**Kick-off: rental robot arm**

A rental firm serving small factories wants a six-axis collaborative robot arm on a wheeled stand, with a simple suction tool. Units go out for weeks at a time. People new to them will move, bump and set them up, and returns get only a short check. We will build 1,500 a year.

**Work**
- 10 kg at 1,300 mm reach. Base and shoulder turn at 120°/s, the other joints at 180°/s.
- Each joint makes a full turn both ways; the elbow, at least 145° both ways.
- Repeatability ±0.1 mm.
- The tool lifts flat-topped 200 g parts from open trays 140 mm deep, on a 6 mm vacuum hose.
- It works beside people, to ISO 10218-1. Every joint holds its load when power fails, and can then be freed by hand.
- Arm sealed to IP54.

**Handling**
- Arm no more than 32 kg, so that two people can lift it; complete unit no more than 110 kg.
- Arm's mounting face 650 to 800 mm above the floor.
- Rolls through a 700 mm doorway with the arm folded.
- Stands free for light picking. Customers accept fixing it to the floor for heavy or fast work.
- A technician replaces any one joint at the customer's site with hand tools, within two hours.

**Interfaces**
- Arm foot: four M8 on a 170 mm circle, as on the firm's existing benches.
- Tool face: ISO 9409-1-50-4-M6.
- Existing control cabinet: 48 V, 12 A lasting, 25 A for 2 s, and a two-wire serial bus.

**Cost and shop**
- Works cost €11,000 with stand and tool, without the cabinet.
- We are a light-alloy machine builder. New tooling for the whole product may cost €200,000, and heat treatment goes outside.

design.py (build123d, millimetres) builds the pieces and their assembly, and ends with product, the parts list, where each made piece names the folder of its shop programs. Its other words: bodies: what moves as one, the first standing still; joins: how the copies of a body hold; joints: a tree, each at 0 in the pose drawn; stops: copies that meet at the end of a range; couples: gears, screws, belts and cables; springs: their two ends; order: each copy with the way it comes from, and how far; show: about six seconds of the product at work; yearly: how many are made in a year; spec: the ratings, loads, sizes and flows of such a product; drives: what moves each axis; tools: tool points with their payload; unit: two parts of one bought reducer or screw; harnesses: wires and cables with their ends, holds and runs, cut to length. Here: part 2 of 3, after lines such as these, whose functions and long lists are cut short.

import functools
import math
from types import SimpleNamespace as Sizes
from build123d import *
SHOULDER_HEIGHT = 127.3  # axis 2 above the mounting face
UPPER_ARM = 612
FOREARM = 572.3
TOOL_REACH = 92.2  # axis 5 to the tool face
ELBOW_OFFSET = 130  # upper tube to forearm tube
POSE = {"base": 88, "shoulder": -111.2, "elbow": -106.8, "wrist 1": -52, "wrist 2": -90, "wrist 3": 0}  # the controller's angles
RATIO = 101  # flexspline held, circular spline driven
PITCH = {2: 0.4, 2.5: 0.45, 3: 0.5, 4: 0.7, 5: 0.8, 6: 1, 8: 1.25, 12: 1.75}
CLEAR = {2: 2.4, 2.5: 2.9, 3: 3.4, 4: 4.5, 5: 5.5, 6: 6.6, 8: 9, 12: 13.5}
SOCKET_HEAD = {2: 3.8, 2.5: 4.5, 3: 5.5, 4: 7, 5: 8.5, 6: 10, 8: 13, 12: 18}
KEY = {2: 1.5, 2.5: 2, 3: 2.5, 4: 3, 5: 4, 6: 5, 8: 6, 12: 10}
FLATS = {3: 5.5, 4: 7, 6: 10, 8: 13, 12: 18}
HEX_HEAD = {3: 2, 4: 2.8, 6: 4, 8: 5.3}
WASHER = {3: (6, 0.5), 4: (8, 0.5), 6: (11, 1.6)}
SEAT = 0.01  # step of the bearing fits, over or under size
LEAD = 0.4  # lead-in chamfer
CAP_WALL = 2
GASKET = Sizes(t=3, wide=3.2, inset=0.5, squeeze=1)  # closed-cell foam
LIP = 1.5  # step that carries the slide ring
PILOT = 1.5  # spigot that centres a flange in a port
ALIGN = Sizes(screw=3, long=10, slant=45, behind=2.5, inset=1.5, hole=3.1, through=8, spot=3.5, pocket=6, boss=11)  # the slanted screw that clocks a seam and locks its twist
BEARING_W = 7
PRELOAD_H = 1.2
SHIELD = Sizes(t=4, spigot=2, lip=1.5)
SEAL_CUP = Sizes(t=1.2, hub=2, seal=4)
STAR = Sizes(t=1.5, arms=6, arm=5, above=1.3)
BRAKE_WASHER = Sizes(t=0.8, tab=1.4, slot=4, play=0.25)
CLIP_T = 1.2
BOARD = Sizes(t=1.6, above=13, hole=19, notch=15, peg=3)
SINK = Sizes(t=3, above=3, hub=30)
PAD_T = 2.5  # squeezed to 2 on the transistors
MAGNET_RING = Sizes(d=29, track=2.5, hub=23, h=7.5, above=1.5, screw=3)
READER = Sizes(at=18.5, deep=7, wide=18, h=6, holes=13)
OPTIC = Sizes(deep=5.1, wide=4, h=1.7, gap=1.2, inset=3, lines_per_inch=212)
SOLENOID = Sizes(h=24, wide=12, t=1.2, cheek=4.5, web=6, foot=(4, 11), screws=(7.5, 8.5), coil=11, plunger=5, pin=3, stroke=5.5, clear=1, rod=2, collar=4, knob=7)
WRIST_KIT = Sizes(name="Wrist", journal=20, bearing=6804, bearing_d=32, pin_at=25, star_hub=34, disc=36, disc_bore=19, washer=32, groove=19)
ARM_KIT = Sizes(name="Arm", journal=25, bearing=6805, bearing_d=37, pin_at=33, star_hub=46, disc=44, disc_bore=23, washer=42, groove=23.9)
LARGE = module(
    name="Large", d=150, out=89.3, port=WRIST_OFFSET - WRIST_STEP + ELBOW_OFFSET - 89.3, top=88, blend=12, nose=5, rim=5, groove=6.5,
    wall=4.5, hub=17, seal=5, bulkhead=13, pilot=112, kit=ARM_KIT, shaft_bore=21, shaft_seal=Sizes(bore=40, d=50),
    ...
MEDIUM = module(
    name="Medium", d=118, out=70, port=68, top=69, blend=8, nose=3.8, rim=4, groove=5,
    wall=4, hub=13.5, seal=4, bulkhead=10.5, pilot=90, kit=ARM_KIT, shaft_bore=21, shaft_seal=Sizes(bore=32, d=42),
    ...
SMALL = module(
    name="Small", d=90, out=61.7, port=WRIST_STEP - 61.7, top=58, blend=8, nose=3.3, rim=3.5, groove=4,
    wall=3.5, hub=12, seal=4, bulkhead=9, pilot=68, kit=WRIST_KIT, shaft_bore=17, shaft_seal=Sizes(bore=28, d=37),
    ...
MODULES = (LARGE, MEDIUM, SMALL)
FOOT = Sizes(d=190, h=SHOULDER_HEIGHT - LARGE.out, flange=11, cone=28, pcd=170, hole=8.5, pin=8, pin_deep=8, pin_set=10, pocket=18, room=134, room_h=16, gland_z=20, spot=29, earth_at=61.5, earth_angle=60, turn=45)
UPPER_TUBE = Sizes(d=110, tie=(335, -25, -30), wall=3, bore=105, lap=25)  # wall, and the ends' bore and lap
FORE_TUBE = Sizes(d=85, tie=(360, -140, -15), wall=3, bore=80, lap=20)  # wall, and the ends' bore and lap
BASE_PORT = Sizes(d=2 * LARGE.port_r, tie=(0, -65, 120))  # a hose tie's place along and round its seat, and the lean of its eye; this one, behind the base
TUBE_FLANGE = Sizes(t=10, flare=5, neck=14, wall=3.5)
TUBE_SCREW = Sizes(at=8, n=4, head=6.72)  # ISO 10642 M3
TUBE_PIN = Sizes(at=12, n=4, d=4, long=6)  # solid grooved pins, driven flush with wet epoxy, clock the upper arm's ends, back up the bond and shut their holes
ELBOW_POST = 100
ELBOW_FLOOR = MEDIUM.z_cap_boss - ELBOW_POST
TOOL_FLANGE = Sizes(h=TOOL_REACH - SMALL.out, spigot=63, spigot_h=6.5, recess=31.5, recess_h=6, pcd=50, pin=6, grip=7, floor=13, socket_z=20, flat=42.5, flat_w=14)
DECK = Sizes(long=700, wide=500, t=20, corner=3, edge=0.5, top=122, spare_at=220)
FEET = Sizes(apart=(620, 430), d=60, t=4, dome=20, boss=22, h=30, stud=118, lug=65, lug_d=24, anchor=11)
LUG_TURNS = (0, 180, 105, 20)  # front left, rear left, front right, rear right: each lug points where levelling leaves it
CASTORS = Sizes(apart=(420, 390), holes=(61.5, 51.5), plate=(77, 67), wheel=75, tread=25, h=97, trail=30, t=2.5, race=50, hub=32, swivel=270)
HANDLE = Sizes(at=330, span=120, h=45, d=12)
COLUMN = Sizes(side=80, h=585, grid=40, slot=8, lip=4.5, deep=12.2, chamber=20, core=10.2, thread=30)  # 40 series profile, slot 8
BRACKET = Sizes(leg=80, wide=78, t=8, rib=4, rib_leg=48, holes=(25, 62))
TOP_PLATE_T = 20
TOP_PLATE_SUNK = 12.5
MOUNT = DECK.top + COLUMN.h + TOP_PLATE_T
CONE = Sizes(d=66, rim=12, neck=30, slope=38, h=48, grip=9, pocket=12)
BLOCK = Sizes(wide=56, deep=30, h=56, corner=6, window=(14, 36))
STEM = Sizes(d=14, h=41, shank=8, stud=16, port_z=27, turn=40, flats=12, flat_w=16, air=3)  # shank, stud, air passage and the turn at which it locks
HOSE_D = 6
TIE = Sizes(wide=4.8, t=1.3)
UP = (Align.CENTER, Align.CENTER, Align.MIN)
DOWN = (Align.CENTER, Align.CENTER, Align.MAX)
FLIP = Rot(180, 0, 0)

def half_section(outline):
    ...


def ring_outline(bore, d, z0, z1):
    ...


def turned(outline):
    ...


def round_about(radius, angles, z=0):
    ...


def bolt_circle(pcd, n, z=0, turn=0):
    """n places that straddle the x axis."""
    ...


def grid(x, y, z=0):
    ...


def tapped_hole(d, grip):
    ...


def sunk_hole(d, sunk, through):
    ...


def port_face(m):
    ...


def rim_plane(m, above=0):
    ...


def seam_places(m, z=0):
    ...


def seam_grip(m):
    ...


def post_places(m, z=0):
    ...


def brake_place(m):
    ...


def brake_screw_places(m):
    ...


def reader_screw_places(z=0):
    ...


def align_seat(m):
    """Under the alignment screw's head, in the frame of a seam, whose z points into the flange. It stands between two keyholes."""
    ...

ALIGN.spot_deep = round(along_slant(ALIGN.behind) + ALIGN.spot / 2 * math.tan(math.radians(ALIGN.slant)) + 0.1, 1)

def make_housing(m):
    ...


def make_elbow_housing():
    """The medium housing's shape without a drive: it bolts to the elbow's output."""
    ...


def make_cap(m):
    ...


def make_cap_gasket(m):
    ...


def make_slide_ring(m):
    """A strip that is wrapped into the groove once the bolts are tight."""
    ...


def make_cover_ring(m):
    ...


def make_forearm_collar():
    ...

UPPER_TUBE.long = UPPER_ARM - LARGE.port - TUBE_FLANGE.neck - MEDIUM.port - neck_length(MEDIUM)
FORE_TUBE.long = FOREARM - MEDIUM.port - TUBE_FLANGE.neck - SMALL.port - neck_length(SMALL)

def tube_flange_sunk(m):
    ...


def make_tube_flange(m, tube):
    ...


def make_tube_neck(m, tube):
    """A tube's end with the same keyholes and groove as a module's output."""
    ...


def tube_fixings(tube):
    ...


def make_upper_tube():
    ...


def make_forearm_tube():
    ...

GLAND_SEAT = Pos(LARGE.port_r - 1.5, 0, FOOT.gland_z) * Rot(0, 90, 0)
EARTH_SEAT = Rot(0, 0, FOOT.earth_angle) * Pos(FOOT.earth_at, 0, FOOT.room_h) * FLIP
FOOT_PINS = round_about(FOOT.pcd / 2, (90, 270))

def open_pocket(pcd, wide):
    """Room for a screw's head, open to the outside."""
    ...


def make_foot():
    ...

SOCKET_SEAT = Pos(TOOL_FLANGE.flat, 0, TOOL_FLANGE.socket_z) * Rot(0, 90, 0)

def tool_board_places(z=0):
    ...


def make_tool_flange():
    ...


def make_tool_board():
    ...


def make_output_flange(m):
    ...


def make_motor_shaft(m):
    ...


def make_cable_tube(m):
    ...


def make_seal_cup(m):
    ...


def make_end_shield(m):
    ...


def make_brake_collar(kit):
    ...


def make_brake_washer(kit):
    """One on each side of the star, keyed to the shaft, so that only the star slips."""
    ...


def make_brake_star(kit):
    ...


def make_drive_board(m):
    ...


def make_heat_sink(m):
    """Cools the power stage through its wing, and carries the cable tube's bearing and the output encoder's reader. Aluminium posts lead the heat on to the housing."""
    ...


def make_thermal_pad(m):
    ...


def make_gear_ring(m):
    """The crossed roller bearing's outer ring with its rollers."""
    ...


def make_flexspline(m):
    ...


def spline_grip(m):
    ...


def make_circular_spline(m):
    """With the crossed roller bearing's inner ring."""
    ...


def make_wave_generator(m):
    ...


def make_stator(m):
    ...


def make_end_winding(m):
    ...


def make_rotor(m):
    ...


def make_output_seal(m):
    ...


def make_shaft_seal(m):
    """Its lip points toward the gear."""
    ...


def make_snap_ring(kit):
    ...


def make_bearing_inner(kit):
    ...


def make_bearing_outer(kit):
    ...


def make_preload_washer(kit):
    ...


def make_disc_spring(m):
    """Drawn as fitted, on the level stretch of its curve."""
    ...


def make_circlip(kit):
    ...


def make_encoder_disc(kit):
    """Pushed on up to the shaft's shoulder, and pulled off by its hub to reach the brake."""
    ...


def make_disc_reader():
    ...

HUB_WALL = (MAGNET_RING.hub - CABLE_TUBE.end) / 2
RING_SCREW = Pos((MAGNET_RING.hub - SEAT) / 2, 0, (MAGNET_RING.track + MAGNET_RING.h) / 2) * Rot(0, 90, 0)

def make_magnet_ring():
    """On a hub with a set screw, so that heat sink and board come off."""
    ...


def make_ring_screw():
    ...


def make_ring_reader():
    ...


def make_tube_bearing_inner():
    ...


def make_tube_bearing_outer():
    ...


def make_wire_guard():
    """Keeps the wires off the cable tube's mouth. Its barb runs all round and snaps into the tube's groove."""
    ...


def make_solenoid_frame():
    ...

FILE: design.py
def make_solenoid_coil():
    return turned(ring_outline(SOLENOID.plunger + 0.1, SOLENOID.coil, SOLENOID.cheek + SOLENOID.t, SOLENOID.h - SOLENOID.t))


def make_brake_pin():
    """With the cap off, its knob frees the joint by hand.
    Dropped, it hangs by the brass collar under the knob, so that the plunger stays off the frame's lower cheek and can't cling to it."""
    s = SOLENOID
    shoulder, tip, collar = s.cheek + s.t + s.stroke + s.clear, STAR.above + STAR.t + 0.6, s.h + s.stroke
    knob = collar + 2
    return turned([(0, tip), (s.pin, tip, 0.5), (s.pin, shoulder), (s.plunger, shoulder), (s.plunger, s.h - s.t), (3.4, s.h - s.t), (3.4, BRAKE_SPRING_Z), (s.rod, BRAKE_SPRING_Z),
                   (s.rod, collar), (s.collar, collar), (s.collar, knob), (s.knob, knob), (s.knob, knob + 3, 0.5), (0, knob + 3)])


def make_brake_spring():
    return turned(ring_outline(2.6, 3.2, 0, BRAKE_SPRING_H))


BRAKE_SPRING_Z = SOLENOID.cheek + SOLENOID.t + SOLENOID.stroke + 2
BRAKE_SPRING_H = SOLENOID.h - SOLENOID.t - BRAKE_SPRING_Z


def make_tool_socket():
    with BuildPart() as socket:
        with BuildSketch():
            RegularPolygon(5, 6, major_radius=False)
        extrude(amount=2.5)
        revolve(half_section([(0, -8), (8, -8, LEAD), (8, 10, LEAD), (6, 10), (6, 4), (0, 4)]), Axis.Z)
        with Locations([Pos(0, 0, 4), *bolt_circle(3.8, 7, 4)]):
            Cylinder(0.3, 4.5, align=UP)
    return socket.part


def make_socket_cap():
    return turned([(0, 10), (7.9, 10), (7.9, 3), (11.5, 3), (11.5, 3.8), (9.4, 3.8), (9.4, 11, 1.2), (0, 11)])


def make_gland():
    """With a ribbed sleeve that guards the cable against kinks."""
    ribs = [row for k in range(8) for row in ((18 - 0.7 * k, 24 + 5 * k), (18 - 0.7 * k, 27 + 5 * k), (11, 27 + 5 * k), (11, 29 + 5 * k))]
    with BuildPart() as gland:
        revolve(half_section([(9, -8), (16, -8, LEAD), (16, 24), *ribs, (10, 64), (9, 56)]), Axis.Z)
        for z, h in ((0, 5), (9, 13)):
            with BuildSketch(Plane.XY.offset(z)):
                RegularPolygon(9.5, 6, major_radius=False)
                Circle(6, mode=Mode.SUBTRACT)
            extrude(amount=h)
    return gland.part


# ---- Screws
def hex_socket(flats, z):
    with BuildSketch(Plane.XY.offset(z)) as socket:
        RegularPolygon(flats / 2, 6, major_radius=False)
    return socket.sketch


def make_cap_screw(d, long):
    with BuildPart() as screw:
        revolve(half_section([(0, -long), (d, -long, 0.12 * d), (d, 0), (SOCKET_HEAD[d], 0), (SOCKET_HEAD[d], d, 0.1 * d), (0, d)]), Axis.Z)
        extrude(hex_socket(KEY[d], d), -0.55 * d, mode=Mode.SUBTRACT)
    return screw.part


def make_button_screw(d, long):
    head, h = {3: 5.7, 4: 7.6, 8: 14}[d], 0.55 * d
    with BuildPart() as screw:
        revolve(half_section([(0, -long), (d, -long, 0.12 * d), (d, 0), (head, 0), (head, 0.15 * h), (0.9 * head, 0.45 * h), (0.52 * head, h), (0, h)]), Axis.Z)
        extrude(hex_socket(0.625 * d, h), -0.6 * h, mode=Mode.SUBTRACT)
    return screw.part


def make_tube_screw():
    with BuildPart() as screw:
        revolve(half_section([(0, -6), (3, -6, 0.3), (3, -1.86), (TUBE_SCREW.head, 0), (0, 0)]), Axis.Z)
        extrude(hex_socket(2, 0), -1.3, mode=Mode.SUBTRACT)
    return screw.part


def make_tube_pin():
    """As driven, with its grooves squeezed shut."""
    p = TUBE_PIN
    with BuildPart() as pin:
        revolve(half_section([(0, -p.long), (p.d, -p.long, 0.3), (p.d, 0), (0, 0)]), Axis.Z)
    return pin.part


def make_seam_bolt(m):
    """A hexagon screw with a captive washer."""
    d, (washer, t) = m.seam.screw, WASHER[m.seam.screw]
    with BuildPart() as bolt:
        revolve(half_section([(0, t - m.seam.long), (d, t - m.seam.long, 0.1 * d), (d, 0), (washer, 0), (washer, t), (0, t)]), Axis.Z)
        extrude(hex_socket(FLATS[d], t), HEX_HEAD[d])
    return bolt.part


def make_standoff(d, long, stud):
    with BuildPart() as standoff:
        extrude(hex_socket(FLATS[d], 0), long)
        revolve(half_section([(0, -stud), (d, -stud, 0.3), (d, 0), (0, 0)]), Axis.Z)
        with Locations((0, 0, long)):
            Hole(d / 2, 2 * d + 1)
    return standoff.part


def make_spacer(d):
    return turned(ring_outline(d + 0.2, 2 * d, 0, SINK.above))


def make_foot_pin():
    return turned([(0, 0), (FOOT.pin, 0, 0.8), (FOOT.pin, 2 * FOOT.pin, 0.8), (0, 2 * FOOT.pin)])


# ---- Stand
HANDLE_SCREWS = grid(2 * HANDLE.at, HANDLE.span)
CASTOR_SCREWS = [castor * hole for castor in grid(*CASTORS.apart) for hole in grid(*CASTORS.holes)]
BRACKETS = [Rot(0, 0, angle) * Pos(COLUMN.side / 2, 0, 0) for angle in (0, 180)]
BRACKET_HOLES = [(along, side * COLUMN.grid / 2) for along in BRACKET.holes for side in (-1, 1)]
BRACKET_FLOOR = [bracket * Pos(x, y, 0) for bracket in BRACKETS for x, y in BRACKET_HOLES]
BRACKET_WALL = [bracket * Pos(0, y, z) * Rot(0, 90, 0) for bracket in BRACKETS for z, y in BRACKET_HOLES]
COLUMN_CORES = grid(COLUMN.grid, COLUMN.grid)
DECK_HOLES = [Pos(x, 0, 0) * core for x in (0, DECK.spare_at) for core in COLUMN_CORES]  # the deck has a second set of holes


def deck_outline():
    with BuildSketch() as outline:
        RectangleRounded(DECK.long, DECK.wide, DECK.corner)
    return outline.sketch


def make_deck():
    with BuildPart() as deck:
        extrude(deck_outline(), DECK.t)
        with Locations(DECK_HOLES):
            Hole(CLEAR[12] / 2)
        with Locations(grid(*FEET.apart)):
            Hole(12 / 2)
        with Locations(CASTOR_SCREWS + BRACKET_FLOOR):
            Hole(8 / 2)
        with Locations(HANDLE_SCREWS):
            Hole(CLEAR[6] / 2)
        chamfer(deck.edges().filter_by(Plane.XY), DECK.edge)
    return deck.part


def column_section():
    c, face = COLUMN, COLUMN.side / 2
    half = [(face + 1, c.slot / 2), (face - c.lip, c.slot / 2), (face - c.lip, c.chamber / 2), (face - c.lip - 2.5, c.chamber / 2), (face - c.deep, c.slot / 2 + 0.8)]
    with BuildSketch() as section:
        RectangleRounded(c.side, c.side, 4)
        with Locations([Rot(0, 0, 90 * k) * Pos(0, side * c.grid / 2) for k in range(4) for side in (-1, 1)]):
            Polygon(*half, *[(x, -y) for x, y in reversed(half)], align=None, mode=Mode.SUBTRACT)
        with Locations(COLUMN_CORES):
            Circle(c.core / 2, mode=Mode.SUBTRACT)
        with PolarLocations(26, 4):
            RectangleRounded(21, 14, 2, mode=Mode.SUBTRACT)
        RectangleRounded(25, 25, 3, mode=Mode.SUBTRACT)
    return section.sketch


def make_column():
    with BuildPart() as column:
        extrude(column_section(), COLUMN.h)
        with Locations((0, 0, 0), (0, 0, COLUMN.h)), Locations(COLUMN_CORES):
            Hole(12 / 2, COLUMN.thread)
    return column.part


def top_plate_outline():
    return [(0, 0), (FOOT.d, 0, 1), (FOOT.d, TOP_PLATE_T, 1), (0, TOP_PLATE_T)]


PLATE_BOLTS = bolt_circle(FOOT.pcd, 4, 0, FOOT.turn)
PLATE_PINS = [Rot(0, 0, FOOT.turn) * pin for pin in FOOT_PINS]


def make_top_plate():
    with BuildPart() as plate:
        revolve(half_section(top_plate_outline()), Axis.Z)
        with Locations((0, 0, TOP_PLATE_T)):
            with Locations(COLUMN_CORES):
                add(sunk_hole(12, TOP_PLATE_SUNK, TOP_PLATE_T), mode=Mode.SUBTRACT)
            with Locations(PLATE_BOLTS):
                Hole(8 / 2)
            with Locations(PLATE_PINS):
                Hole(FOOT.pin / 2 - SEAT, FOOT.pin_set + 0.5)
    return plate.part


def make_bracket():
    b = BRACKET
    with BuildPart() as bracket:
        with BuildSketch(Plane.XZ):
            Polygon((0, 0), (b.leg, 0), (b.leg, b.t), (b.t, b.t), (b.t, b.leg), (0, b.leg), align=None)
        extrude(amount=b.wide / 2, both=True)
        with BuildSketch(Plane.XZ.offset(b.wide / 2 - b.rib), Plane.XZ.offset(-b.wide / 2)):
            Polygon((b.t, b.t), (b.rib_leg, b.t), (b.t, b.leg), align=None)
        extrude(amount=b.rib)
        with Locations([place for along, y in BRACKET_HOLES for place in (Pos(along, y, 0), Pos(0, y, along) * Rot(0, 90, 0))]):
            Hole(CLEAR[8] / 2, b.t)
    return bracket.part


def make_slot_nut():
    half = [(4.35, -6.4), (6.75, -4), (6.75, 0), (3.9, 0), (3.9, 1.2)]
    with BuildPart() as nut:
        with BuildSketch(Plane.YZ):
            Polygon(*half, *[(-y, z) for y, z in reversed(half)], align=None)
        extrude(amount=11, both=True)
        Hole(8 / 2)
    return nut.part


def make_handle():
    h = HANDLE
    with BuildPart() as handle:
        with BuildLine(Plane.YZ):
            FilletPolyline((-h.span / 2, 0), (-h.span / 2, h.h - h.d / 2), (h.span / 2, h.h - h.d / 2), (h.span / 2, 0), radius=16)
        with BuildSketch():
            with Locations((0, -h.span / 2)):
                Circle(h.d / 2)
        sweep()
        with Locations((0, -h.span / 2), (0, h.span / 2)):
            Hole(6 / 2, 13)
    return handle.part


def make_levelling_foot():
    """A round, domed base with a flat lug for a floor anchor."""
    with BuildPart() as foot:
        with BuildSketch(Plane.XZ):
            with BuildLine():
                rim, crown = (FEET.d / 2, FEET.t), (FEET.boss / 2, FEET.dome)
                Polyline(crown, (0, FEET.dome), (0, 0), (FEET.d / 2, 0), rim)
                RadiusArc(crown, rim, FEET.d / 2)
            make_face()
        revolve(axis=Axis.Z)
        revolve(half_section([(0, FEET.dome), (12, FEET.dome), (12, FEET.h + FEET.stud, 1), (0, FEET.h + FEET.stud)]), Axis.Z)
        extrude(hex_socket(17, FEET.h), FEET.dome - FEET.h)
        with BuildSketch():
            flank = Vector(1, 0).rotate(Axis.Z, math.degrees(math.acos((FEET.d - FEET.lug_d) / 2 / FEET.lug)))
            side = [flank * FEET.d / 2, Vector(FEET.lug, 0) + flank * FEET.lug_d / 2]
            Polygon(*[(p.X, -p.Y) for p in side], *[(p.X, p.Y) for p in reversed(side)], align=None)
            with Locations((FEET.lug, 0)):
                Circle(FEET.lug_d / 2)
                Circle(FEET.anchor / 2, mode=Mode.SUBTRACT)
        extrude(amount=FEET.t)
    return foot.part


def make_lock_nut():
    with BuildPart() as nut:
        extrude(hex_socket(FLATS[12], 0), 10.8)
        revolve(half_section([(12, 0), (21, 0, 1.5), (21, 10.8, 1.5), (12, 10.8)]), Axis.Z, mode=Mode.INTERSECT)
    return nut.part


CASTOR_AXLE = Pos(-CASTORS.trail, 0, CASTORS.wheel / 2 - CASTORS.h) * Rot(90, 0, 0)


def make_castor_plate():
    c = CASTORS
    with BuildPart() as plate:
        with BuildSketch():
            RectangleRounded(*c.plate, 6)
            with Locations(grid(*c.holes)):
                Circle(4.2, mode=Mode.SUBTRACT)
        extrude(amount=-c.t)
        revolve(half_section([(0, -c.t), (0, -16.5), (10, -16.5), (15, -14.2), (10, -14.2), (10, -6.8), (c.race - 4, -6.8), (c.race - 14, -c.t)]), Axis.Z)
    return plate.part


def make_castor_fork():
    c, crown, axle = CASTORS, -11.5, CASTOR_AXLE.position
    with BuildPart() as fork:
        with BuildSketch(Plane.XZ):
            Polygon((c.race / 2, crown), (-c.race / 2, crown), (axle.X - 10, axle.Z), (axle.X + 7, axle.Z - 7), (c.race / 2, crown - 9), align=None)
            with Locations((axle.X, axle.Z)):
                Circle(10.4)
        extrude(amount=c.hub / 2 + c.t, both=True)
        with Locations((0, 0, crown - c.t)):
            Box(2 * c.wheel, c.hub, c.h, align=DOWN, mode=Mode.SUBTRACT)
        revolve(half_section([(0, crown), (c.race, crown), (c.race - 4, -7), (0, -7)]), Axis.Z)
        Hole(5.1, -crown + c.t)
        with Locations(CASTOR_AXLE):
            Cylinder(4, c.hub + 2 * c.t)
        for side in (-1, 1):
            extrude(CASTOR_AXLE * hex_socket(FLATS[8], side * (c.hub / 2 + c.t)), side * 4)
    return fork.part


def make_castor_wheel():
    c = CASTORS
    half = [(8.2, c.hub / 2 - 0.2), (18, c.hub / 2 - 0.2), (18, 5), (50, 5), (52, c.tread / 2), (c.wheel, c.tread / 2, 3)]
    with BuildPart() as wheel:
        add(CASTOR_AXLE * turned([*[(row[0], -row[1], *row[2:]) for row in half], *reversed(half)]))
    return wheel.part


# ---- Suction tool: z = 0 is the tool face
def tool_cone_outline():
    spigot = TOOL_FLANGE.recess - 0.1
    return [(0, -CONE.h), (CONE.neck, -CONE.h), (CONE.neck, -CONE.slope), (CONE.d, -CONE.rim), (CONE.d, 0, 0.5), (spigot, 0), (spigot, 3, 0.5), (0, 3)]


def make_tool_cone():
    with BuildPart() as cone:
        revolve(half_section(tool_cone_outline()), Axis.Z)
        for place in bolt_circle(0, 4, -CONE.grip):
            extrude(place * open_pocket(TOOL_FLANGE.pcd, CONE.pocket), -CONE.h, mode=Mode.SUBTRACT)
        with Locations(bolt_circle(TOOL_FLANGE.pcd, 4)):
            Hole(CLEAR[6] / 2)
        with Locations(Pos(0, 0, -CONE.h) * FLIP):
            add(tapped_hole(8, STEM.stud), mode=Mode.SUBTRACT)
    return cone.part


def make_tool_block():
    with BuildPart() as block:
        with BuildSketch(Plane.XZ) as front:
            Rectangle(BLOCK.wide, BLOCK.h)
            chamfer(front.vertices(), BLOCK.corner)
            RectangleRounded(*BLOCK.window, 5.5, mode=Mode.SUBTRACT)
        extrude(amount=BLOCK.deep / 2, both=True)
        Hole(STEM.shank / 2 + 0.1)
    return block.part


STEM_TOP = -CONE.h - BLOCK.h
HOSE_SEAT = Pos(STEM.flats / 2, 0, STEM_TOP - STEM.port_z) * Rot(0, 90, 0)


def tool_stem_outline():
    return [(0, STEM_TOP - STEM.h), (STEM.d, STEM_TOP - STEM.h, 0.5), (STEM.d, STEM_TOP), (STEM.shank, STEM_TOP), (STEM.shank, STEM.stud - CONE.h, 0.8), (0, STEM.stud - CONE.h)]


def make_tool_stem():
    with BuildPart() as stem:
        revolve(half_section(tool_stem_outline()), Axis.Z)
        with Locations(HOSE_SEAT, Rot(0, 0, 180) * HOSE_SEAT):
            Box(STEM.flat_w, STEM.d, 3, align=UP, mode=Mode.SUBTRACT)
        with Locations(HOSE_SEAT):
            add(tapped_hole(5, 4), mode=Mode.SUBTRACT)
        with Locations(Pos(0, 0, STEM_TOP - STEM.h) * FLIP):
            add(tapped_hole(5, 4.5), mode=Mode.SUBTRACT)
            Hole(STEM.air / 2, STEM.h - STEM.port_z)
    return stem.part


def make_hose_fitting():
    with BuildPart() as fitting:
        extrude(hex_socket(10, 0), 4)
        revolve(half_section([(0, -4), (5, -4, LEAD), (5, 0), (9.8, 0), (9.8, 16.5), (8, 16.5), (8, 17.5), (11, 17.5), (11, 19), (HOSE_D, 19), (HOSE_D, 5), (0, 5)]), Axis.Z)
        Hole(1.25)
    return fitting.part


def make_cup_nipple():
    with BuildPart() as nipple:
        extrude(hex_socket(8, 0), -3)
        revolve(half_section([(0, -6.5), (4, -6.5), (4, 0), (5, 0), (5, 4.5, LEAD), (0, 4.5)]), Axis.Z)
        Hole(1)
    return nipple.part


def make_suction_cup():
    return turned([(4, -3), (4, -9.2), (10, -9.2), (15, -11), (15, -10.6), (12, -8), (10, -6), (10, -3)])


def tie_eye(tube):
    return Pos(tube.d / 2 + 2 * TIE.t + HOSE_D / 2 - 0.3, 0, 0) * Rot(tube.tie[2], 0, 0)


def make_hose_tie(tube):
    """A tie with two loops: one round the arm, one round the hose."""
    with BuildPart() as tie:
        revolve(half_section(ring_outline(tube.d, tube.d + 2 * TIE.t, -TIE.wide / 2, TIE.wide / 2)), Axis.Z)
        add(tie_eye(tube) * turned(ring_outline(HOSE_D, HOSE_D + 2 * TIE.t, -TIE.wide / 2, TIE.wide / 2)))
        with Locations((0, tube.d / 2 + 3)):
            Box(8, 5.6, 8)
    return tie.part


# ---- The chain. Each joint has its housing's place (case) and its output's (out)
def joint(name, m, k, case, out, case_body, out_body):
    return Sizes(name=name, m=m, k=k, case=case, out=out, case_body=case_body, out_body=out_body)


def next_wrist(out):
    return out * Pos(0, 0, -SMALL.out) * port_face(SMALL).inverse()


ON_DECK = Pos(0, 0, DECK.top)
UNDER_DECK = Pos(0, 0, DECK.top - DECK.t)
AT_FEET = [place * Rot(0, 0, turn) for place, turn in zip(grid(*FEET.apart), LUG_TURNS)]
AT_FORKS = [UNDER_DECK * place * Rot(0, 0, CASTORS.swivel) for place in grid(*CASTORS.apart)]
AT_FOOT = Pos(0, 0, MOUNT) * Rot(0, 0, FOOT.turn)
OUT_1 = AT_FOOT * Pos(0, 0, SHOULDER_HEIGHT)
CASE_1 = OUT_1 * Rot(0, 0, POSE["base"])
OUT_2 = CASE_1 * port_face(LARGE) * Pos(0, 0, LARGE.out)
CASE_2 = OUT_2 * Rot(0, 0, POSE["shoulder"] + 270)
CASE_3 = CASE_2 * Pos(UPPER_ARM, 0, 0) * Rot(0, 0, 180)
OUT_3 = CASE_3 * Rot(0, 0, POSE["elbow"] + 180)
AT_ELBOW = OUT_3 * Pos(0, 0, -ELBOW_OFFSET) * FLIP
CASE_4 = AT_ELBOW * Pos(FOREARM, 0, 0) * Rot(0, 0, 180)
OUT_4 = CASE_4 * Rot(0, 0, 90 - POSE["wrist 1"])
CASE_5 = next_wrist(OUT_4)
OUT_5 = CASE_5 * Rot(0, 0, -POSE["wrist 2"])
CASE_6 = next_wrist(OUT_5)
OUT_6 = CASE_6 * Rot(0, 0, 90 - POSE["wrist 3"])
AT_FLANGE = OUT_6 * Pos(0, 0, -TOOL_REACH)
AT_TOOL = AT_FLANGE * Rot(0, 0, -90)
AT_STEM = AT_TOOL * Rot(0, 0, STEM.turn)
UPPER_START, UPPER_END = CASE_2 * port_face(LARGE), CASE_3 * port_face(MEDIUM)
FORE_START, FORE_END = AT_ELBOW * port_face(MEDIUM), CASE_4 * port_face(SMALL)
AT_UPPER_TUBE, AT_FORE_TUBE = (start * Pos(0, 0, TUBE_FLANGE.neck) for start in (UPPER_START, FORE_START))
UPPER_TIE, FORE_TIE, SHOULDER_TIE = (start * Pos(0, 0, seat.tie[0]) * Rot(0, 0, seat.tie[1])
                                     for start, seat in ((AT_UPPER_TUBE, UPPER_TUBE), (AT_FORE_TUBE, FORE_TUBE), (CASE_1 * port_face(LARGE), BASE_PORT)))

JOINTS = [joint("base", LARGE, 0, CASE_1, OUT_1, "shoulder link", "stand"),
          joint("shoulder", LARGE, 1, CASE_2, OUT_2, "upper arm", "shoulder link"),
          joint("elbow", MEDIUM, 0, CASE_3, OUT_3, "upper arm", "forearm"),
          joint("wrist 1", SMALL, 0, CASE_4, OUT_4, "forearm", "first wrist link"),
          joint("wrist 2", SMALL, 1, CASE_5, OUT_5, "first wrist link", "second wrist link"),
          joint("wrist 3", SMALL, 2, CASE_6, OUT_6, "second wrist link", "tool")]
ARM, WRIST = (LARGE, MEDIUM), (SMALL,)
ALIGN_SEATS = {j.name: j.out * Pos(0, 0, -j.m.out) * align_seat(j.m) for j in JOINTS} | {
    "upper start": UPPER_START * align_seat(LARGE), "upper end": UPPER_END * align_seat(MEDIUM), "fore start": FORE_START * align_seat(MEDIUM), "fore end": FORE_END * align_seat(SMALL)}


def ring_seat(m):
    """Slide and cover ring stand against the step behind the groove, measured from the flange's face."""
    return Pos(0, 0, m.rim + m.groove + LIP) * FLIP


@functools.cache
def fitted(m):
    """Where each piece of a module sits."""
    def at(z):
        return [Pos(0, 0, z)]

    g, face, home = m.gear, Pos(0, 0, -m.out), [Location()]
    return {
        "housing": home, "cap": home, "gasket": [rim_plane(m, -GASKET.squeeze / 2).location], "cap screw": post_places(m, m.z_cap_boss + CAP_WALL),
        "slide ring": [face * ring_seat(m)], "cover ring": [face * ring_seat(m)], "output seal": home,
        "gear ring": home, "flexspline": home, "gear screw": [place * FLIP for place in bolt_circle(g.pcd, g.n, m.z_ring)],
        "stator": home, "end winding": [Pos(0, 0, m.z_stack) * FLIP, Pos(0, 0, m.z_stack_end)], "end shield": home, "rear bearing outer": at(m.z_rear_bearing),
        "snap ring": at(m.z_rear_bearing), "seal cup": home, "shaft seal": home,
        "board post": post_places(m, m.z_shield), "drive board": at(m.z_board), "spacer": post_places(m, m.z_board + BOARD.t),
        "thermal pad": at(m.z_sink - PAD_T), "heat sink": at(m.z_sink), "cap post": post_places(m, m.z_deck),
        "Disc reader": [Pos(m.kit.disc / 2 - OPTIC.inset, 0, m.z_board)], "Tube bearing outer": at(m.z_deck), "Ring reader": at(m.z_deck), "Reader screw": reader_screw_places(m.z_deck + READER.h - 0.6),
        "Solenoid frame": [brake_place(m)], "Solenoid coil": [brake_place(m)], "Solenoid screw": [place * Pos(0, 0, SOLENOID.t) for place in brake_screw_places(m)],
        "Brake spring": [brake_place(m) * Pos(0, 0, BRAKE_SPRING_Z)], "Brake pin": [brake_place(m)],
        "motor shaft": home, "rotor": home, "wave generator": home, "front bearing inner": at(m.z_front_bearing), "rear bearing inner": at(m.z_rear_bearing),
        "brake collar": at(m.z_rear_bearing + BEARING_W), "brake star": [Pos(0, 0, m.z_star) * Rot(0, 0, m.brake_angle + 180 / STAR.arms)],
        "brake washer": at(m.z_star - BRAKE_WASHER.t) + at(m.z_star + STAR.t), "disc spring": at(m.z_spring), "circlip": at(m.z_clip), "encoder disc": at(m.z_disc),
        "circular spline": home, "output flange": home, "cable tube": home, "front bearing outer": at(m.z_front_bearing), "preload washer": at(m.z_front_bearing - PRELOAD_H),
        "flange screw": [place * FLIP for place in bolt_circle(g.out_pcd, g.n, g.screw + 0.5 - m.out - PILOT)],
        "Tube bearing inner": at(m.z_deck), "Wire guard": [Pos(0, 0, -m.out - PILOT) * FLIP, Pos(0, 0, m.z_tube_end)],
        "seam bolt": seam_places(m, m.rim - m.out), "Magnet ring": at(m.z_deck + MAGNET_RING.above), "Ring screw": [Pos(0, 0, m.z_deck + MAGNET_RING.above) * RING_SCREW]}


ON_OUTPUT = ("circular spline", "output flange", "cable tube", "front bearing outer", "preload washer", "flange screw", "seam bolt", "Magnet ring", "Ring screw", "Tube bearing inner", "Wire guard")
ON_ROTOR = ("motor shaft", "rotor", "wave generator", "front bearing inner", "rear bearing inner", "brake collar", "brake washer", "disc spring", "circlip", "encoder disc")
BY_KIT = ("front bearing inner", "front bearing outer", "rear bearing inner", "rear bearing outer", "preload washer", "brake collar", "brake star", "brake washer", "circlip",
          "snap ring", "encoder disc", "board post", "spacer", "thermal pad", "cap screw")


def each(role, piece, *sizes):
    """The piece at its places in every joint of these sizes."""
    return [(j.out if role in ON_OUTPUT else j.case) * place * piece for j in JOINTS if j.m in sizes for place in fitted(j.m)[role]]


def spread(frame, places, piece):
    return [frame * place * piece for place in places]


def board_stud(m):
    return SHIELD.t + 2 * m.post


def cap_stud(m):
    return 2 * m.post + 7


if __name__ == "__main__":
    medium_cap = make_cap(MEDIUM)
    assembly = Compound(children=[
        UNDER_DECK * make_deck(),  # Deck-1
        *spread(Location(), AT_FEET, make_levelling_foot()),  # Levelling foot
        *spread(ON_DECK, grid(*FEET.apart), make_lock_nut()),  # Lock nut
        *spread(UNDER_DECK, grid(*CASTORS.apart), make_castor_plate()),  # Castor plate
        *spread(Location(), AT_FORKS, make_castor_fork()),  # Castor fork
        *spread(Location(), AT_FORKS, make_castor_wheel()),  # Castor wheel
        *spread(UNDER_DECK * Pos(0, 0, -CASTORS.t), [place * FLIP for place in CASTOR_SCREWS], make_button_screw(8, 12)),  # Castor screw
        *spread(ON_DECK, round_about(HANDLE.at, (0, 180)), make_handle()),  # Handle
        *spread(UNDER_DECK, [place * FLIP for place in HANDLE_SCREWS], make_cap_screw(6, 30)),  # Handle screw
        ON_DECK * make_column(),  # Column-1
        *spread(UNDER_DECK, [place * FLIP for place in COLUMN_CORES], make_cap_screw(12, 45)),  # Column screw
        *spread(ON_DECK, BRACKETS, make_bracket()),  # Bracket
        *spread(ON_DECK, [place * Pos(0, 0, BRACKET.t) for place in BRACKET_FLOOR + BRACKET_WALL], make_button_screw(8, 18)),  # Bracket screw
        *spread(ON_DECK, [place * Pos(0, 0, -COLUMN.lip) for place in BRACKET_WALL], make_slot_nut()),  # Slot nut
        Pos(0, 0, MOUNT - TOP_PLATE_T) * make_top_plate(),  # Top plate-1
        *spread(Pos(0, 0, MOUNT - TOP_PLATE_SUNK), COLUMN_CORES, make_cap_screw(12, 30)),  # Top plate screw
        *spread(AT_FOOT * Pos(0, 0, -FOOT.pin_set), FOOT_PINS, make_foot_pin()),  # Foot pin
        AT_FOOT * make_foot(),  # Foot-1
        *spread(AT_FOOT, bolt_circle(FOOT.pcd, 4, FOOT.flange), make_cap_screw(8, 30)),  # Foot screw
        AT_FOOT * GLAND_SEAT * make_gland(),  # Cable gland-1
        AT_FOOT * EARTH_SEAT * make_cap_screw(4, 8),  # Earth screw-1
        UPPER_START * make_tube_flange(LARGE, UPPER_TUBE),  # Upper arm flange-1
        *spread(UPPER_START, seam_places(LARGE, TUBE_FLANGE.t - tube_flange_sunk(LARGE)), make_cap_screw(LARGE.seam.screw, LARGE.seam.long)),  # Upper arm screw
        AT_UPPER_TUBE * make_upper_tube(),  # Upper arm tube-1
        *spread(AT_UPPER_TUBE, tube_fixings(UPPER_TUBE), make_tube_pin()),  # Tube pin
        UPPER_END * make_tube_neck(MEDIUM, UPPER_TUBE),  # Upper arm neck-1
        AT_ELBOW * make_elbow_housing(),  # Elbow housing-1
        *spread(AT_ELBOW, post_places(MEDIUM, ELBOW_FLOOR), make_standoff(MEDIUM.post, ELBOW_POST, 2 * MEDIUM.post)),  # Elbow post
        FORE_START * make_tube_flange(MEDIUM, FORE_TUBE),  # Forearm flange-1
        *spread(FORE_START, seam_places(MEDIUM, TUBE_FLANGE.t - tube_flange_sunk(MEDIUM)), make_cap_screw(MEDIUM.seam.screw, MEDIUM.seam.long)),  # Forearm screw
        FORE_START * make_forearm_collar(),  # Forearm collar-1
        AT_FORE_TUBE * make_forearm_tube(),  # Forearm tube-1
        *spread(AT_FORE_TUBE, tube_fixings(FORE_TUBE), make_tube_screw()),  # Tube screw
        FORE_END * make_tube_neck(SMALL, FORE_TUBE),  # Forearm neck-1
        *spread(Location(), ALIGN_SEATS.values(), make_button_screw(ALIGN.screw, ALIGN.long)),  # Alignment screw
        *each("housing", make_housing(LARGE), LARGE),  # Large housing
        *each("cap", make_cap(LARGE), LARGE),  # Large cap
        *each("gasket", make_cap_gasket(LARGE), LARGE),  # Large gasket
        *each("slide ring", make_slide_ring(LARGE), LARGE),  # Large slide ring
        *each("cover ring", make_cover_ring(LARGE), LARGE),  # Large cover ring
        *each("output flange", make_output_flange(LARGE), LARGE),  # Large output flange
        *each("output seal", make_output_seal(LARGE), LARGE),  # Large output seal
        *each("seam bolt", make_seam_bolt(LARGE), LARGE),  # Large seam bolt
        *each("flange screw", make_cap_screw(LARGE.gear.screw, LARGE.gear.out_bolt), LARGE),  # Large flange screw
        *each("circular spline", make_circular_spline(LARGE), LARGE),  # Large circular spline
        *each("gear ring", make_gear_ring(LARGE), LARGE),  # Large gear ring
        *each("flexspline", make_flexspline(LARGE), LARGE),  # Large flexspline
        *each("wave generator", make_wave_generator(LARGE), LARGE),  # Large wave generator
        *each("gear screw", make_cap_screw(LARGE.gear.screw, LARGE.gear.bolt), LARGE),  # Large gear screw
        *each("stator", make_stator(LARGE), LARGE),  # Large stator
        *each("end winding", make_end_winding(LARGE), LARGE),  # Large end winding
        *each("rotor", make_rotor(LARGE), LARGE),  # Large rotor
        *each("motor shaft", make_motor_shaft(LARGE), LARGE),  # Large motor shaft
        *each("cable tube", make_cable_tube(LARGE), LARGE),  # Large cable tube
        *each("seal cup", make_seal_cup(LARGE), LARGE),  # Large seal cup
        *each("shaft seal", make_shaft_seal(LARGE), LARGE),  # Large shaft seal
        *each("end shield", make_end_shield(LARGE), LARGE),  # Large end shield
        *each("disc spring", make_disc_spring(LARGE), LARGE),  # Large disc spring
        *each("drive board", make_drive_board(LARGE), LARGE),  # Large drive board
        *each("heat sink", make_heat_sink(LARGE), LARGE),  # Large heat sink
        *each("cap post", make_standoff(LARGE.post, LARGE.cap_post, cap_stud(LARGE)), LARGE),  # Large cap post
        *each("housing", make_housing(MEDIUM), MEDIUM),  # Medium housing
        *each("cap", medium_cap, MEDIUM),  # Medium cap
        *each("gasket", make_cap_gasket(MEDIUM), MEDIUM),  # Medium gasket
        *each("slide ring", make_slide_ring(MEDIUM), MEDIUM),  # Medium slide ring
        *each("cover ring", make_cover_ring(MEDIUM), MEDIUM),  # Medium cover ring
        *each("output flange", make_output_flange(MEDIUM), MEDIUM),  # Medium output flange
        *each("output seal", make_output_seal(MEDIUM), MEDIUM),  # Medium output seal
        *each("seam bolt", make_seam_bolt(MEDIUM), MEDIUM),  # Medium seam bolt
        *each("flange screw", make_cap_screw(MEDIUM.gear.screw, MEDIUM.gear.out_bolt), MEDIUM),  # Medium flange screw
        *each("circular spline", make_circular_spline(MEDIUM), MEDIUM),  # Medium circular spline
        *each("gear ring", make_gear_ring(MEDIUM), MEDIUM),  # Medium gear ring
        *each("flexspline", make_flexspline(MEDIUM), MEDIUM),  # Medium flexspline
        *each("wave generator", make_wave_generator(MEDIUM), MEDIUM),  # Medium wave generator
        *each("gear screw", make_cap_screw(MEDIUM.gear.screw, MEDIUM.gear.bolt), MEDIUM),  # Medium gear screw
        *each("stator", make_stator(MEDIUM), MEDIUM),  # Medium stator
        *each("end winding", make_end_winding(MEDIUM), MEDIUM),  # Medium end winding
        *each("rotor", make_rotor(MEDIUM), MEDIUM),  # Medium rotor
        *each("motor shaft", make_motor_shaft(MEDIUM), MEDIUM),  # Medium motor shaft
        *each("cable tube", make_cable_tube(MEDIUM), MEDIUM),  # Medium cable tube
        *each("seal cup", make_seal_cup(MEDIUM), MEDIUM),  # Medium seal cup
        *each("shaft seal", make_shaft_seal(MEDIUM), MEDIUM),  # Medium shaft seal
        *each("end shield", make_end_shield(MEDIUM), MEDIUM),  # Medium end shield
        *each("disc spring", make_disc_spring(MEDIUM), MEDIUM),  # Medium disc spring
        *each("drive board", make_drive_board(MEDIUM), MEDIUM),  # Medium drive board
        *each("heat sink", make_heat_sink(MEDIUM), MEDIUM),  # Medium heat sink
        *each("cap post", make_standoff(MEDIUM.post, MEDIUM.cap_post, cap_stud(MEDIUM)), MEDIUM),  # Medium cap post
        *each("housing", make_housing(SMALL), SMALL),  # Small housing
        *each("cap", make_cap(SMALL), SMALL),  # Small cap
        *each("gasket", make_cap_gasket(SMALL), SMALL),  # Small gasket
        *each("slide ring", make_slide_ring(SMALL), SMALL),  # Small slide ring
        *each("cover ring", make_cover_ring(SMALL), SMALL),  # Small cover ring
        *each("output flange", make_output_flange(SMALL), SMALL),  # Small output flange
        *each("output seal", make_output_seal(SMALL), SMALL),  # Small output seal
        *each("seam bolt", make_seam_bolt(SMALL), SMALL),  # Small seam bolt
        *each("flange screw", make_cap_screw(SMALL.gear.screw, SMALL.gear.out_bolt), SMALL),  # Small flange screw
        *each("circular spline", make_circular_spline(SMALL), SMALL),  # Small circular spline
        *each("gear ring", make_gear_ring(SMALL), SMALL),  # Small gear ring
        *each("flexspline", make_flexspline(SMALL), SMALL),  # Small flexspline
        *each("wave generator", make_wave_generator(SMALL), SMALL),  # Small wave generator
        *each("gear screw", make_cap_screw(SMALL.gear.screw, SMALL.gear.bolt), SMALL),  # Small gear screw
        *each("stator", make_stator(SMALL), SMALL),  # Small stator
        *each("end winding", make_end_winding(SMALL), SMALL),  # Small end winding

        *each("rotor", make_rotor(SMALL), SMALL),  # Small rotor
        *each("motor shaft", make_motor_shaft(SMALL), SMALL),  # Small motor shaft
        *each("cable tube", make_cable_tube(SMALL), SMALL),  # Small cable tube
        *each("seal cup", make_seal_cup(SMALL), SMALL),  # Small seal cup
        *each("shaft seal", make_shaft_seal(SMALL), SMALL),  # Small shaft seal
        *each("end shield", make_end_shield(SMALL), SMALL),  # Small end shield
        *each("disc spring", make_disc_spring(SMALL), SMALL),  # Small disc spring
        *each("drive board", make_drive_board(SMALL), SMALL),  # Small drive board
        *each("heat sink", make_heat_sink(SMALL), SMALL),  # Small heat sink
        *each("cap post", make_standoff(SMALL.post, SMALL.cap_post, cap_stud(SMALL)), SMALL),  # Small cap post
        *each("front bearing inner", make_bearing_inner(ARM_KIT), *ARM),  # Arm front bearing inner
        *each("front bearing outer", make_bearing_outer(ARM_KIT), *ARM),  # Arm front bearing outer
        *each("rear bearing inner", make_bearing_inner(ARM_KIT), *ARM),  # Arm rear bearing inner
        *each("rear bearing outer", make_bearing_outer(ARM_KIT), *ARM),  # Arm rear bearing outer
        *each("snap ring", make_snap_ring(ARM_KIT), *ARM),  # Arm snap ring
        *each("preload washer", make_preload_washer(ARM_KIT), *ARM),  # Arm preload washer
        *each("brake collar", make_brake_collar(ARM_KIT), *ARM),  # Arm brake collar
        *each("brake star", make_brake_star(ARM_KIT), *ARM),  # Arm brake star
        *each("brake washer", make_brake_washer(ARM_KIT), *ARM),  # Arm brake washer
        *each("circlip", make_circlip(ARM_KIT), *ARM),  # Arm circlip
        *each("encoder disc", make_encoder_disc(ARM_KIT), *ARM),  # Arm encoder disc
        *each("board post", make_standoff(LARGE.post, BOARD.above, board_stud(LARGE)), *ARM),  # Arm board post
        *each("spacer", make_spacer(LARGE.post), *ARM),  # Arm spacer
        *each("thermal pad", make_thermal_pad(LARGE), *ARM),  # Arm thermal pad
        *each("cap screw", make_button_screw(LARGE.post, 8), *ARM),  # Arm cap screw
        *each("front bearing inner", make_bearing_inner(WRIST_KIT), *WRIST),  # Wrist front bearing inner
        *each("front bearing outer", make_bearing_outer(WRIST_KIT), *WRIST),  # Wrist front bearing outer
        *each("rear bearing inner", make_bearing_inner(WRIST_KIT), *WRIST),  # Wrist rear bearing inner
        *each("rear bearing outer", make_bearing_outer(WRIST_KIT), *WRIST),  # Wrist rear bearing outer
        *each("snap ring", make_snap_ring(WRIST_KIT), *WRIST),  # Wrist snap ring
        *each("preload washer", make_preload_washer(WRIST_KIT), *WRIST),  # Wrist preload washer
        *each("brake collar", make_brake_collar(WRIST_KIT), *WRIST),  # Wrist brake collar
        *each("brake star", make_brake_star(WRIST_KIT), *WRIST),  # Wrist brake star
        *each("brake washer", make_brake_washer(WRIST_KIT), *WRIST),  # Wrist brake washer
        *each("circlip", make_circlip(WRIST_KIT), *WRIST),  # Wrist circlip
        *each("encoder disc", make_encoder_disc(WRIST_KIT), *WRIST),  # Wrist encoder disc
        *each("board post", make_standoff(SMALL.post, BOARD.above, board_stud(SMALL)), *WRIST),  # Wrist board post
        *each("spacer", make_spacer(SMALL.post), *WRIST),  # Wrist spacer
        *each("thermal pad", make_thermal_pad(SMALL), *WRIST),  # Wrist thermal pad
        *each("cap screw", make_button_screw(SMALL.post, 8), *WRIST),  # Wrist cap screw
        *each("Disc reader", make_disc_reader(), *MODULES),  # Disc reader
        *each("Tube bearing inner", make_tube_bearing_inner(), *MODULES),  # Tube bearing inner
        *each("Tube bearing outer", make_tube_bearing_outer(), *MODULES),  # Tube bearing outer
        *each("Wire guard", make_wire_guard(), *MODULES),  # Wire guard
        *each("Magnet ring", make_magnet_ring(), *MODULES),  # Magnet ring
        *each("Ring screw", make_ring_screw(), *MODULES),  # Ring screw
        *each("Ring reader", make_ring_reader(), *MODULES),  # Ring reader
        *each("Reader screw", make_cap_screw(2, 8), *MODULES),  # Reader screw
        *each("Solenoid frame", make_solenoid_frame(), *MODULES),  # Solenoid frame
        *each("Solenoid coil", make_solenoid_coil(), *MODULES),  # Solenoid coil
        *each("Brake pin", make_brake_pin(), *MODULES),  # Brake pin
        *each("Brake spring", make_brake_spring(), *MODULES),  # Brake spring
        *each("Solenoid screw", make_cap_screw(2.5, 5), *MODULES),  # Solenoid screw
        AT_ELBOW * medium_cap,  # Medium cap-2
        *spread(AT_ELBOW, fitted(MEDIUM)["gasket"], make_cap_gasket(MEDIUM)),  # Medium gasket
        *spread(AT_ELBOW, fitted(MEDIUM)["cap screw"], make_button_screw(4, 8)),  # Arm cap screw
        UPPER_START * make_cover_ring(LARGE),  # Large cover ring-3
        *spread(UPPER_END, seam_places(MEDIUM, MEDIUM.rim), make_seam_bolt(MEDIUM)),  # Medium seam bolt
        UPPER_END * ring_seat(MEDIUM) * make_slide_ring(MEDIUM),  # Medium slide ring-2
        UPPER_END * ring_seat(MEDIUM) * make_cover_ring(MEDIUM),  # Medium cover ring-2
        *spread(FORE_END, seam_places(SMALL, SMALL.rim), make_seam_bolt(SMALL)),  # Small seam bolt
        FORE_END * ring_seat(SMALL) * make_slide_ring(SMALL),  # Small slide ring-4
        FORE_END * ring_seat(SMALL) * make_cover_ring(SMALL),  # Small cover ring-4
        AT_FLANGE * make_tool_flange(),  # Tool flange-1
        AT_FLANGE * SOCKET_SEAT * make_tool_socket(),  # Tool socket-1
        AT_FLANGE * SOCKET_SEAT * make_socket_cap(),  # Socket cap-1
        *spread(AT_FLANGE, tool_board_places(TOOL_FLANGE.floor), make_spacer(3)),  # Tool board spacer
        AT_FLANGE * Pos(0, 0, TOOL_FLANGE.floor + SINK.above) * make_tool_board(),  # Tool board-1
        *spread(AT_FLANGE, tool_board_places(TOOL_FLANGE.floor + SINK.above + BOARD.t), make_button_screw(3, 10)),  # Tool board screw
        AT_TOOL * make_tool_cone(),  # Tool cone-1
        *spread(AT_TOOL, [place * FLIP for place in bolt_circle(TOOL_FLANGE.pcd, 4, -CONE.grip)], make_cap_screw(6, 16)),  # Tool screw
        AT_TOOL * Pos(0, 0, STEM_TOP + BLOCK.h / 2) * make_tool_block(),  # Tool block-1
        AT_STEM * make_tool_stem(),  # Tool stem-1
        AT_STEM * HOSE_SEAT * make_hose_fitting(),  # Hose fitting-1
        AT_TOOL * Pos(0, 0, STEM_TOP - STEM.h) * make_cup_nipple(),  # Cup nipple-1
        AT_TOOL * Pos(0, 0, STEM_TOP - STEM.h) * make_suction_cup(),  # Suction cup-1
        UPPER_TIE * make_hose_tie(UPPER_TUBE),  # Upper arm tie-1
        FORE_TIE * make_hose_tie(FORE_TUBE),  # Forearm tie-1
        SHOULDER_TIE * make_hose_tie(BASE_PORT),  # Shoulder tie-1
    ])


# ---- The product
GREY, BLUE, RUBBER, BRIGHT = "#606264 paint", "#8fb3d3 plastic", "black rubber", "aluminium"
WROUGHT, CAST = "aluminium 6061-T6", "aluminium A356"  # the castings go out to a heat treater for T6 before they are machined


def numbered(piece, count, first=1):
    return [f"{piece}-{first + k}" for k in range(count)]


def copies(j, role):
    """The names of a joint's copies of one piece."""
    count = len(fitted(j.m)[role])
    if role[0].isupper():
        return numbered(role, count, JOINTS.index(j) * count + 1)
    if role in BY_KIT:
        return numbered(f"{j.m.kit.name} {role}", count, JOINTS.index(j) % 3 * count + 1)
    return numbered(f"{j.m.name} {role}", count, j.k * count + 1)


def copy(j, role):
    return copies(j, role)[-1]


def spot(frame, x=0, y=0, z=0):
    return [round(v, 4) for v in (frame * Pos(x, y, z)).position]


def way(frame, x=0, y=0, z=1):
    return [round(v, 7) for v in (frame * Pos(x, y, z)).position - frame.position]


def made(name, material, finish, **more):
    return {name: {"folder": name.lower().replace(" ", "_"), "material": material, "finish": finish, **more}}


def bought(name, unit, material, finish, grams, **more):
    return {name: {"bought": unit, "material": material, "finish": finish, "grams": grams, **more}}


def standard(name, unit):
    return {name: {"bought": unit, "finish": "stainless steel"}}


def high_tensile(name, unit):
    return {name: {"bought": unit, "material": "alloy steel, class 12.9", "finish": "blackened steel"}}


def thread(male, d, z0, z1, place=Location(), pitch=None):
    return {"male": male, "d": d, "pitch": pitch or PITCH[d], "from": spot(place, z=z0), "to": spot(place, z=z1)}


def standoff(name, d, long, stud):
    return bought(name, f"male-female hexagon standoff M{d} x {long} + {stud}, aluminium, to order", "aluminium", BRIGHT, round(0.0024 * FLATS[d] ** 2 * long, 1),
                  threads=[thread(True, d, 0, -stud), thread(False, d, long, long - 2 * d - 1)])


def module_pieces(m):
    n, g, s = m.name, m.gear, m.seam
    gear = f"strain wave reducer, hollow hat type, frame {g.frame}, {RATIO} to 1, {g.bears[0]} N m lasting, {g.bears[1]} momentary, with crossed roller bearing"
    gear += f", slim outer ring {g.d} to order" if m is SMALL else ""
    motor = f"frameless torque motor {m.motor.d} x {m.motor.stack}, bore {m.motor.bore}, {m.motor.torque} N m, 48 V, {round(m.speed * RATIO / 6)} rpm, stacked and wound to order"
    return (made(f"{n} housing", CAST, GREY) | made(f"{n} cap", "PP", BLUE) | made(f"{n} gasket", "foam", RUBBER)
            | made(f"{n} slide ring", "PTFE", "light grey plastic", flexible=True) | made(f"{n} cover ring", "rubber NBR", RUBBER)
            | made(f"{n} output flange", "aluminium 7075-T6", BRIGHT) | made(f"{n} motor shaft", "steel C45", "steel") | made(f"{n} cable tube", WROUGHT, BRIGHT)
            | made(f"{n} seal cup", WROUGHT, BRIGHT) | made(f"{n} end shield", WROUGHT, BRIGHT) | made(f"{n} drive board", "FR4", "green") | made(f"{n} heat sink", "aluminium 5052-H32", BRIGHT)
            | bought(f"{n} gear ring", gear, "bearing steel", "blackened steel", g.grams[0]) | bought(f"{n} flexspline", gear, "alloy steel", "steel", g.grams[1])
            | bought(f"{n} circular spline", gear, "alloy steel", "steel", g.grams[2], threads=[thread(False, g.screw, 0, spline_grip(m), place) for place in bolt_circle(g.out_pcd, g.n, m.z_gear)])
            | bought(f"{n} wave generator", gear, "bearing steel", "bright steel", g.grams[3])
            | bought(f"{n} stator", motor, "laminated silicon steel", "steel", m.motor.grams[0]) | bought(f"{n} end winding", motor, "copper, potted", "copper", m.motor.grams[1] / 2)
            | bought(f"{n} rotor", motor, "steel ring with neodymium magnets", "nickel", m.motor.grams[2])
            | bought(f"{n} output seal", f"rotary shaft seal {g.spline} x {g.d} x {m.seal}, NBR, to order", "nitrile rubber", RUBBER, round(g.d ** 2 / 900))
            | bought(f"{n} shaft seal", f"rotary shaft seal {m.shaft_seal.bore} x {m.shaft_seal.d} x {SEAL_CUP.seal}, for grease, without spring, NBR", "nitrile rubber", RUBBER, round(m.shaft_seal.d / 12))
            | bought(f"{n} seam bolt", f"hexagon screw with captive washer ISO 10644 M{s.screw} x {s.long}, 10.9", "steel", "zinc steel", round(s.screw ** 3 / 33, 1), threads=[thread(True, s.screw, 0, -m.rim - seam_grip(m))])
            | high_tensile(f"{n} gear screw", f"ISO4762 M{g.screw}x{g.bolt}") | high_tensile(f"{n} flange screw", f"ISO4762 M{g.screw}x{g.out_bolt}")
            | bought(f"{n} disc spring", f"disc spring {m.kit.washer - 0.4} x {m.kit.journal + 0.4} x {m.spring.t}, {m.spring.free} high when free, {m.spring.newtons} N as fitted, to order",
                     "spring steel", "blackened steel", round(m.kit.washer ** 2 * m.spring.t / 270, 1), flexible=True)
            | standoff(f"{n} cap post", m.post, m.cap_post, cap_stud(m)))


def kit_pieces(m):
    """The shaft's bearings are sealed on both sides."""
    n, kit = m.kit.name, m.kit
    lines = round(math.pi * (kit.disc - 2 * OPTIC.inset) * OPTIC.lines_per_inch / 25.4)
    rings = {f"{n} {end} bearing {ring}": {"bought": f"BEARING {kit.bearing}"} for end in ("front", "rear") for ring in ("inner", "outer")}
    return (rings | made(f"{n} brake collar", "steel C45", "steel") | made(f"{n} brake star", "spring steel", "blackened steel") | made(f"{n} thermal pad", "silicone", "grey rubber")
            | bought(f"{n} preload washer", f"wave spring washer for bearing {kit.bearing}, 50 N", "spring steel", "bright steel", 0.8, flexible=True)
            | made(f"{n} brake washer", "phosphor bronze", "bronze")
            | bought(f"{n} snap ring", f"flat-wire retaining ring for a bore, SB {kit.bearing_d} x {CLIP_T}", "spring steel", "blackened steel", 2, flexible=True)
            | bought(f"{n} circlip", f"shaft circlip DIN 471 {kit.journal} x {CLIP_T}", "spring steel", "blackened steel", 1.5, flexible=True)
            | bought(f"{n} encoder disc", f"reflective optical code disc {kit.disc} on a push-on hub, bore {kit.disc_bore} H6, {lines} lines", "aluminium", "chrome", 4)
            | bought(f"{n} spacer", f"aluminium round spacer M{m.post} x {SINK.above}, plain, outside {2 * m.post}", "aluminium", BRIGHT, 0.2)
            | standoff(f"{n} board post", m.post, BOARD.above, board_stud(m)) | standard(f"{n} cap screw", f"ISO7380 M{m.post}x8"))


SOLENOID_UNIT = "brake solenoid 18 ohm, 12 V at 25% duty, 2 W lasting, pull type, stroke 5.5; iron plunger with hardened pin, brass shim, rod and release knob; return spring 0.1 to 0.15 N"
TUBE_BEARING_UNIT = "flanged thin-section ball bearing F6702 ZZ, 15 x 21 x 4"
CASTOR_UNIT = "apparatus swivel castor with 75 rubber wheel and bolt plate, 60 kg"
CUP_UNIT = "flat nitrile suction cup 15 on an M5 nipple, 6 N"
PIECES = (
    module_pieces(LARGE) | module_pieces(MEDIUM) | module_pieces(SMALL) | kit_pieces(LARGE) | kit_pieces(SMALL)
    | bought("Disc reader", f"reflective optical encoder chip, {OPTIC.lines_per_inch} lines an inch, 3.3 V, quadrature", "epoxy", "black plastic", 0.1)
    | bought("Magnet ring", "absolute encoder magnet ring 29 on a set screw hub, bore 15", "steel", "blackened steel", 18, threads=[thread(False, MAGNET_RING.screw, 0, -HUB_WALL, RING_SCREW)])
    | standard("Ring screw", "ISO4026 M3x4")
    | bought("Ring reader", "absolute magnetic encoder read head, 19 bit, 3.3 V, SPI, with leads", "PBT", "black plastic", 2)
    | bought("Tube bearing inner", TUBE_BEARING_UNIT, "bearing steel", "bright steel", 1.3) | bought("Tube bearing outer", TUBE_BEARING_UNIT, "bearing steel", "bright steel", 2.7)
    | bought("Wire guard", "nylon snap bushing for a 12 hole, bore 10, grip 3.5", "pa66", "black plastic", 0.3)
    | standard("Alignment screw", f"ISO7380 M{ALIGN.screw}x{ALIGN.long}") | bought("Tube pin", f"grooved pin DIN 1473 {TUBE_PIN.d} x {TUBE_PIN.long}", "stainless steel 303", "stainless steel", 0.6)
    | bought("Solenoid frame", SOLENOID_UNIT, "steel", "zinc steel", 7) | bought("Solenoid coil", SOLENOID_UNIT, "copper wire", "#2046a8 plastic", 7)
    | bought("Brake pin", SOLENOID_UNIT, "hardened steel", "bright steel", 2.9) | bought("Brake spring", SOLENOID_UNIT, "spring steel", "steel", 0.1, flexible=True)
    | standard("Reader screw", "ISO4762 M2x8") | standard("Solenoid screw", "ISO4762 M2.5x5")
    | made("Foot", WROUGHT, BRIGHT) | standard("Foot screw", "ISO4762 M8x30") | standard("Foot pin", "ISO2338 8x16") | standard("Earth screw", "ISO4762 M4x8")
    | bought("Cable gland", "cable gland M16 x 1.5 with bend protection, cable 5 to 10 mm, IP68", "PA6", "dark grey plastic", 12, threads=[thread(True, 16, 0, -8, pitch=1.5)])
    | made("Upper arm flange", WROUGHT, BRIGHT) | made("Upper arm tube", "aluminium 6063-T6", BRIGHT) | made("Upper arm neck", WROUGHT, BRIGHT) | standard("Upper arm screw", "ISO4762 M6x16")
    | made("Elbow housing", CAST, GREY) | standoff("Elbow post", MEDIUM.post, ELBOW_POST, 2 * MEDIUM.post)
    | made("Forearm flange", WROUGHT, BRIGHT) | made("Forearm tube", "aluminium 6063-T6", BRIGHT) | made("Forearm neck", WROUGHT, BRIGHT) | made("Forearm collar", "rubber NBR", RUBBER)
    | standard("Forearm screw", "ISO4762 M4x12") | standard("Tube screw", "ISO10642 M3x6")
    | made("Tool flange", WROUGHT, BRIGHT) | made("Tool board", "FR4", "green") | standard("Tool board screw", "ISO7380 M3x10")
    | bought("Tool board spacer", f"aluminium round spacer M3 x {SINK.above}, plain, outside 6", "aluminium", BRIGHT, 0.2)
    | bought("Tool socket", "circular connector M8 A, 8 pins, panel, front mount, 30 V, 1.5 A, with leads", "brass", "nickel", 6, threads=[thread(True, 8, 0, -8, pitch=0.5)])
    | bought("Socket cap", "push-on dust cap for an M8 connector", "TPE", "clear", 0.2)
    | made("Tool cone", WROUGHT, "black paint", threads=[thread(False, 8, -CONE.h, STEM.stud - CONE.h)]) | made("Tool block", "acetal (POM)", "black plastic")
    | made("Tool stem", "stainless steel 303", "stainless steel", threads=[thread(True, 8, -CONE.h, STEM.stud - CONE.h)]) | standard("Tool screw", "ISO4762 M6x16")
    | bought("Hose fitting", "slim push-in fitting M5 for 6 mm tube, vacuum to 10 bar", "brass", "nickel", 8, threads=[thread(True, 5, 0, -4)])
    | bought("Cup nipple", CUP_UNIT, "brass", "nickel", 2.1, threads=[thread(True, 5, 0, 4.5)]) | bought("Suction cup", CUP_UNIT, "nitrile rubber", RUBBER, 0.5)
    | bought("Upper arm tie", "nylon cable tie, 430 long", "pa66", "light grey plastic", 2.8, flexible=True)
    | bought("Forearm tie", "nylon cable tie, 360 long", "pa66", "light grey plastic", 2.5, flexible=True)
    | bought("Shoulder tie", "nylon cable tie, 530 long", "pa66", "grey plastic", 3.7, flexible=True)
    | made("Deck", "mild steel S235", "nickel") | made("Column", "aluminium 6063-T6", BRIGHT) | made("Top plate", WROUGHT, BRIGHT)
    | standard("Column screw", "ISO4762 M12x45") | standard("Top plate screw", "ISO4762 M12x30") | standard("Lock nut", "ISO4032 M12")
    | bought("Levelling foot", "bolt-down levelling foot M12 x 120, rigid steel base 60 with an anchor lug, 500 kg", "zinc steel", "zinc steel", 330, threads=[thread(True, 12, FEET.h, FEET.h + FEET.stud)])
    | bought("Castor plate", CASTOR_UNIT, "zinc steel", "zinc steel", 150) | bought("Castor fork", CASTOR_UNIT, "zinc steel", "zinc steel", 190)
    | bought("Castor wheel", CASTOR_UNIT, "polypropylene with a rubber tread", RUBBER, 90) | standard("Castor screw", "ISO7380 M8x12")
    | bought("Handle", "bow handle 12, 120 between M6 threads", "aluminium", BRIGHT, 55, threads=[thread(False, 6, 0, 13, Pos(0, side * HANDLE.span / 2)) for side in (-1, 1)])
    | standard("Handle screw", "ISO4762 M6x30") | standard("Bracket screw", "ISO7380 M8x18")
    | bought("Bracket", "die-cast angle bracket 80 x 80 x 78 for slot 8 profile", "aluminium", BRIGHT, 270)
    | bought("Slot nut", "T-slot nut for profile, slot 8, M8, steel", "mild steel", "zinc steel", 12.6, threads=[thread(False, 8, 1.2, -6.4)]))

BODIES = {
    "stand": ["Deck-1"],
    "shoulder link": ["Shoulder tie-1"],
    "upper arm": ["Upper arm flange-1", *numbered("Tube pin", 2 * TUBE_PIN.n), *numbered("Upper arm screw", LARGE.seam.n), "Large cover ring-3", "Upper arm tube-1", "Upper arm tie-1", "Upper arm neck-1",
                  *numbered("Medium seam bolt", MEDIUM.seam.n, MEDIUM.seam.n + 1), "Medium slide ring-2", "Medium cover ring-2"],
    "forearm": ["Elbow housing-1", *numbered("Elbow post", 4), "Medium cap-2", "Medium gasket-2", *numbered("Arm cap screw", 4, 13), "Forearm flange-1", *numbered("Forearm screw", MEDIUM.seam.n),
                "Forearm collar-1", "Forearm tube-1", "Forearm tie-1", *numbered("Tube screw", 2 * TUBE_SCREW.n), "Forearm neck-1",
                *numbered("Small seam bolt", SMALL.seam.n, 3 * SMALL.seam.n + 1), "Small slide ring-4", "Small cover ring-4"],
    "first wrist link": [],
    "second wrist link": [],
    "tool": ["Tool flange-1", "Tool socket-1", "Socket cap-1", *numbered("Tool board spacer", 2), "Tool board-1", *numbered("Tool board screw", 2), "Tool cone-1", *numbered("Tool screw", 4),
             "Tool block-1", "Tool stem-1", "Hose fitting-1", "Cup nipple-1", "Suction cup-1"]}
for j in JOINTS:
    for role in fitted(j.m):
        own = "rotor" if role in ON_ROTOR else {"Brake pin": "brake", "brake star": "slip clutch"}.get(role)
        BODIES.setdefault(f"{j.name} {own}" if own else j.out_body if role in ON_OUTPUT else j.case_body, []).extend(copies(j, role))
ALIGN_SCREWS = dict(zip(ALIGN_SEATS, numbered("Alignment screw", len(ALIGN_SEATS))))
for name, body in zip(ALIGN_SCREWS.values(), [*(j.out_body for j in JOINTS), "upper arm", "upper arm", "forearm", "forearm"]):
    BODIES[body].append(name)
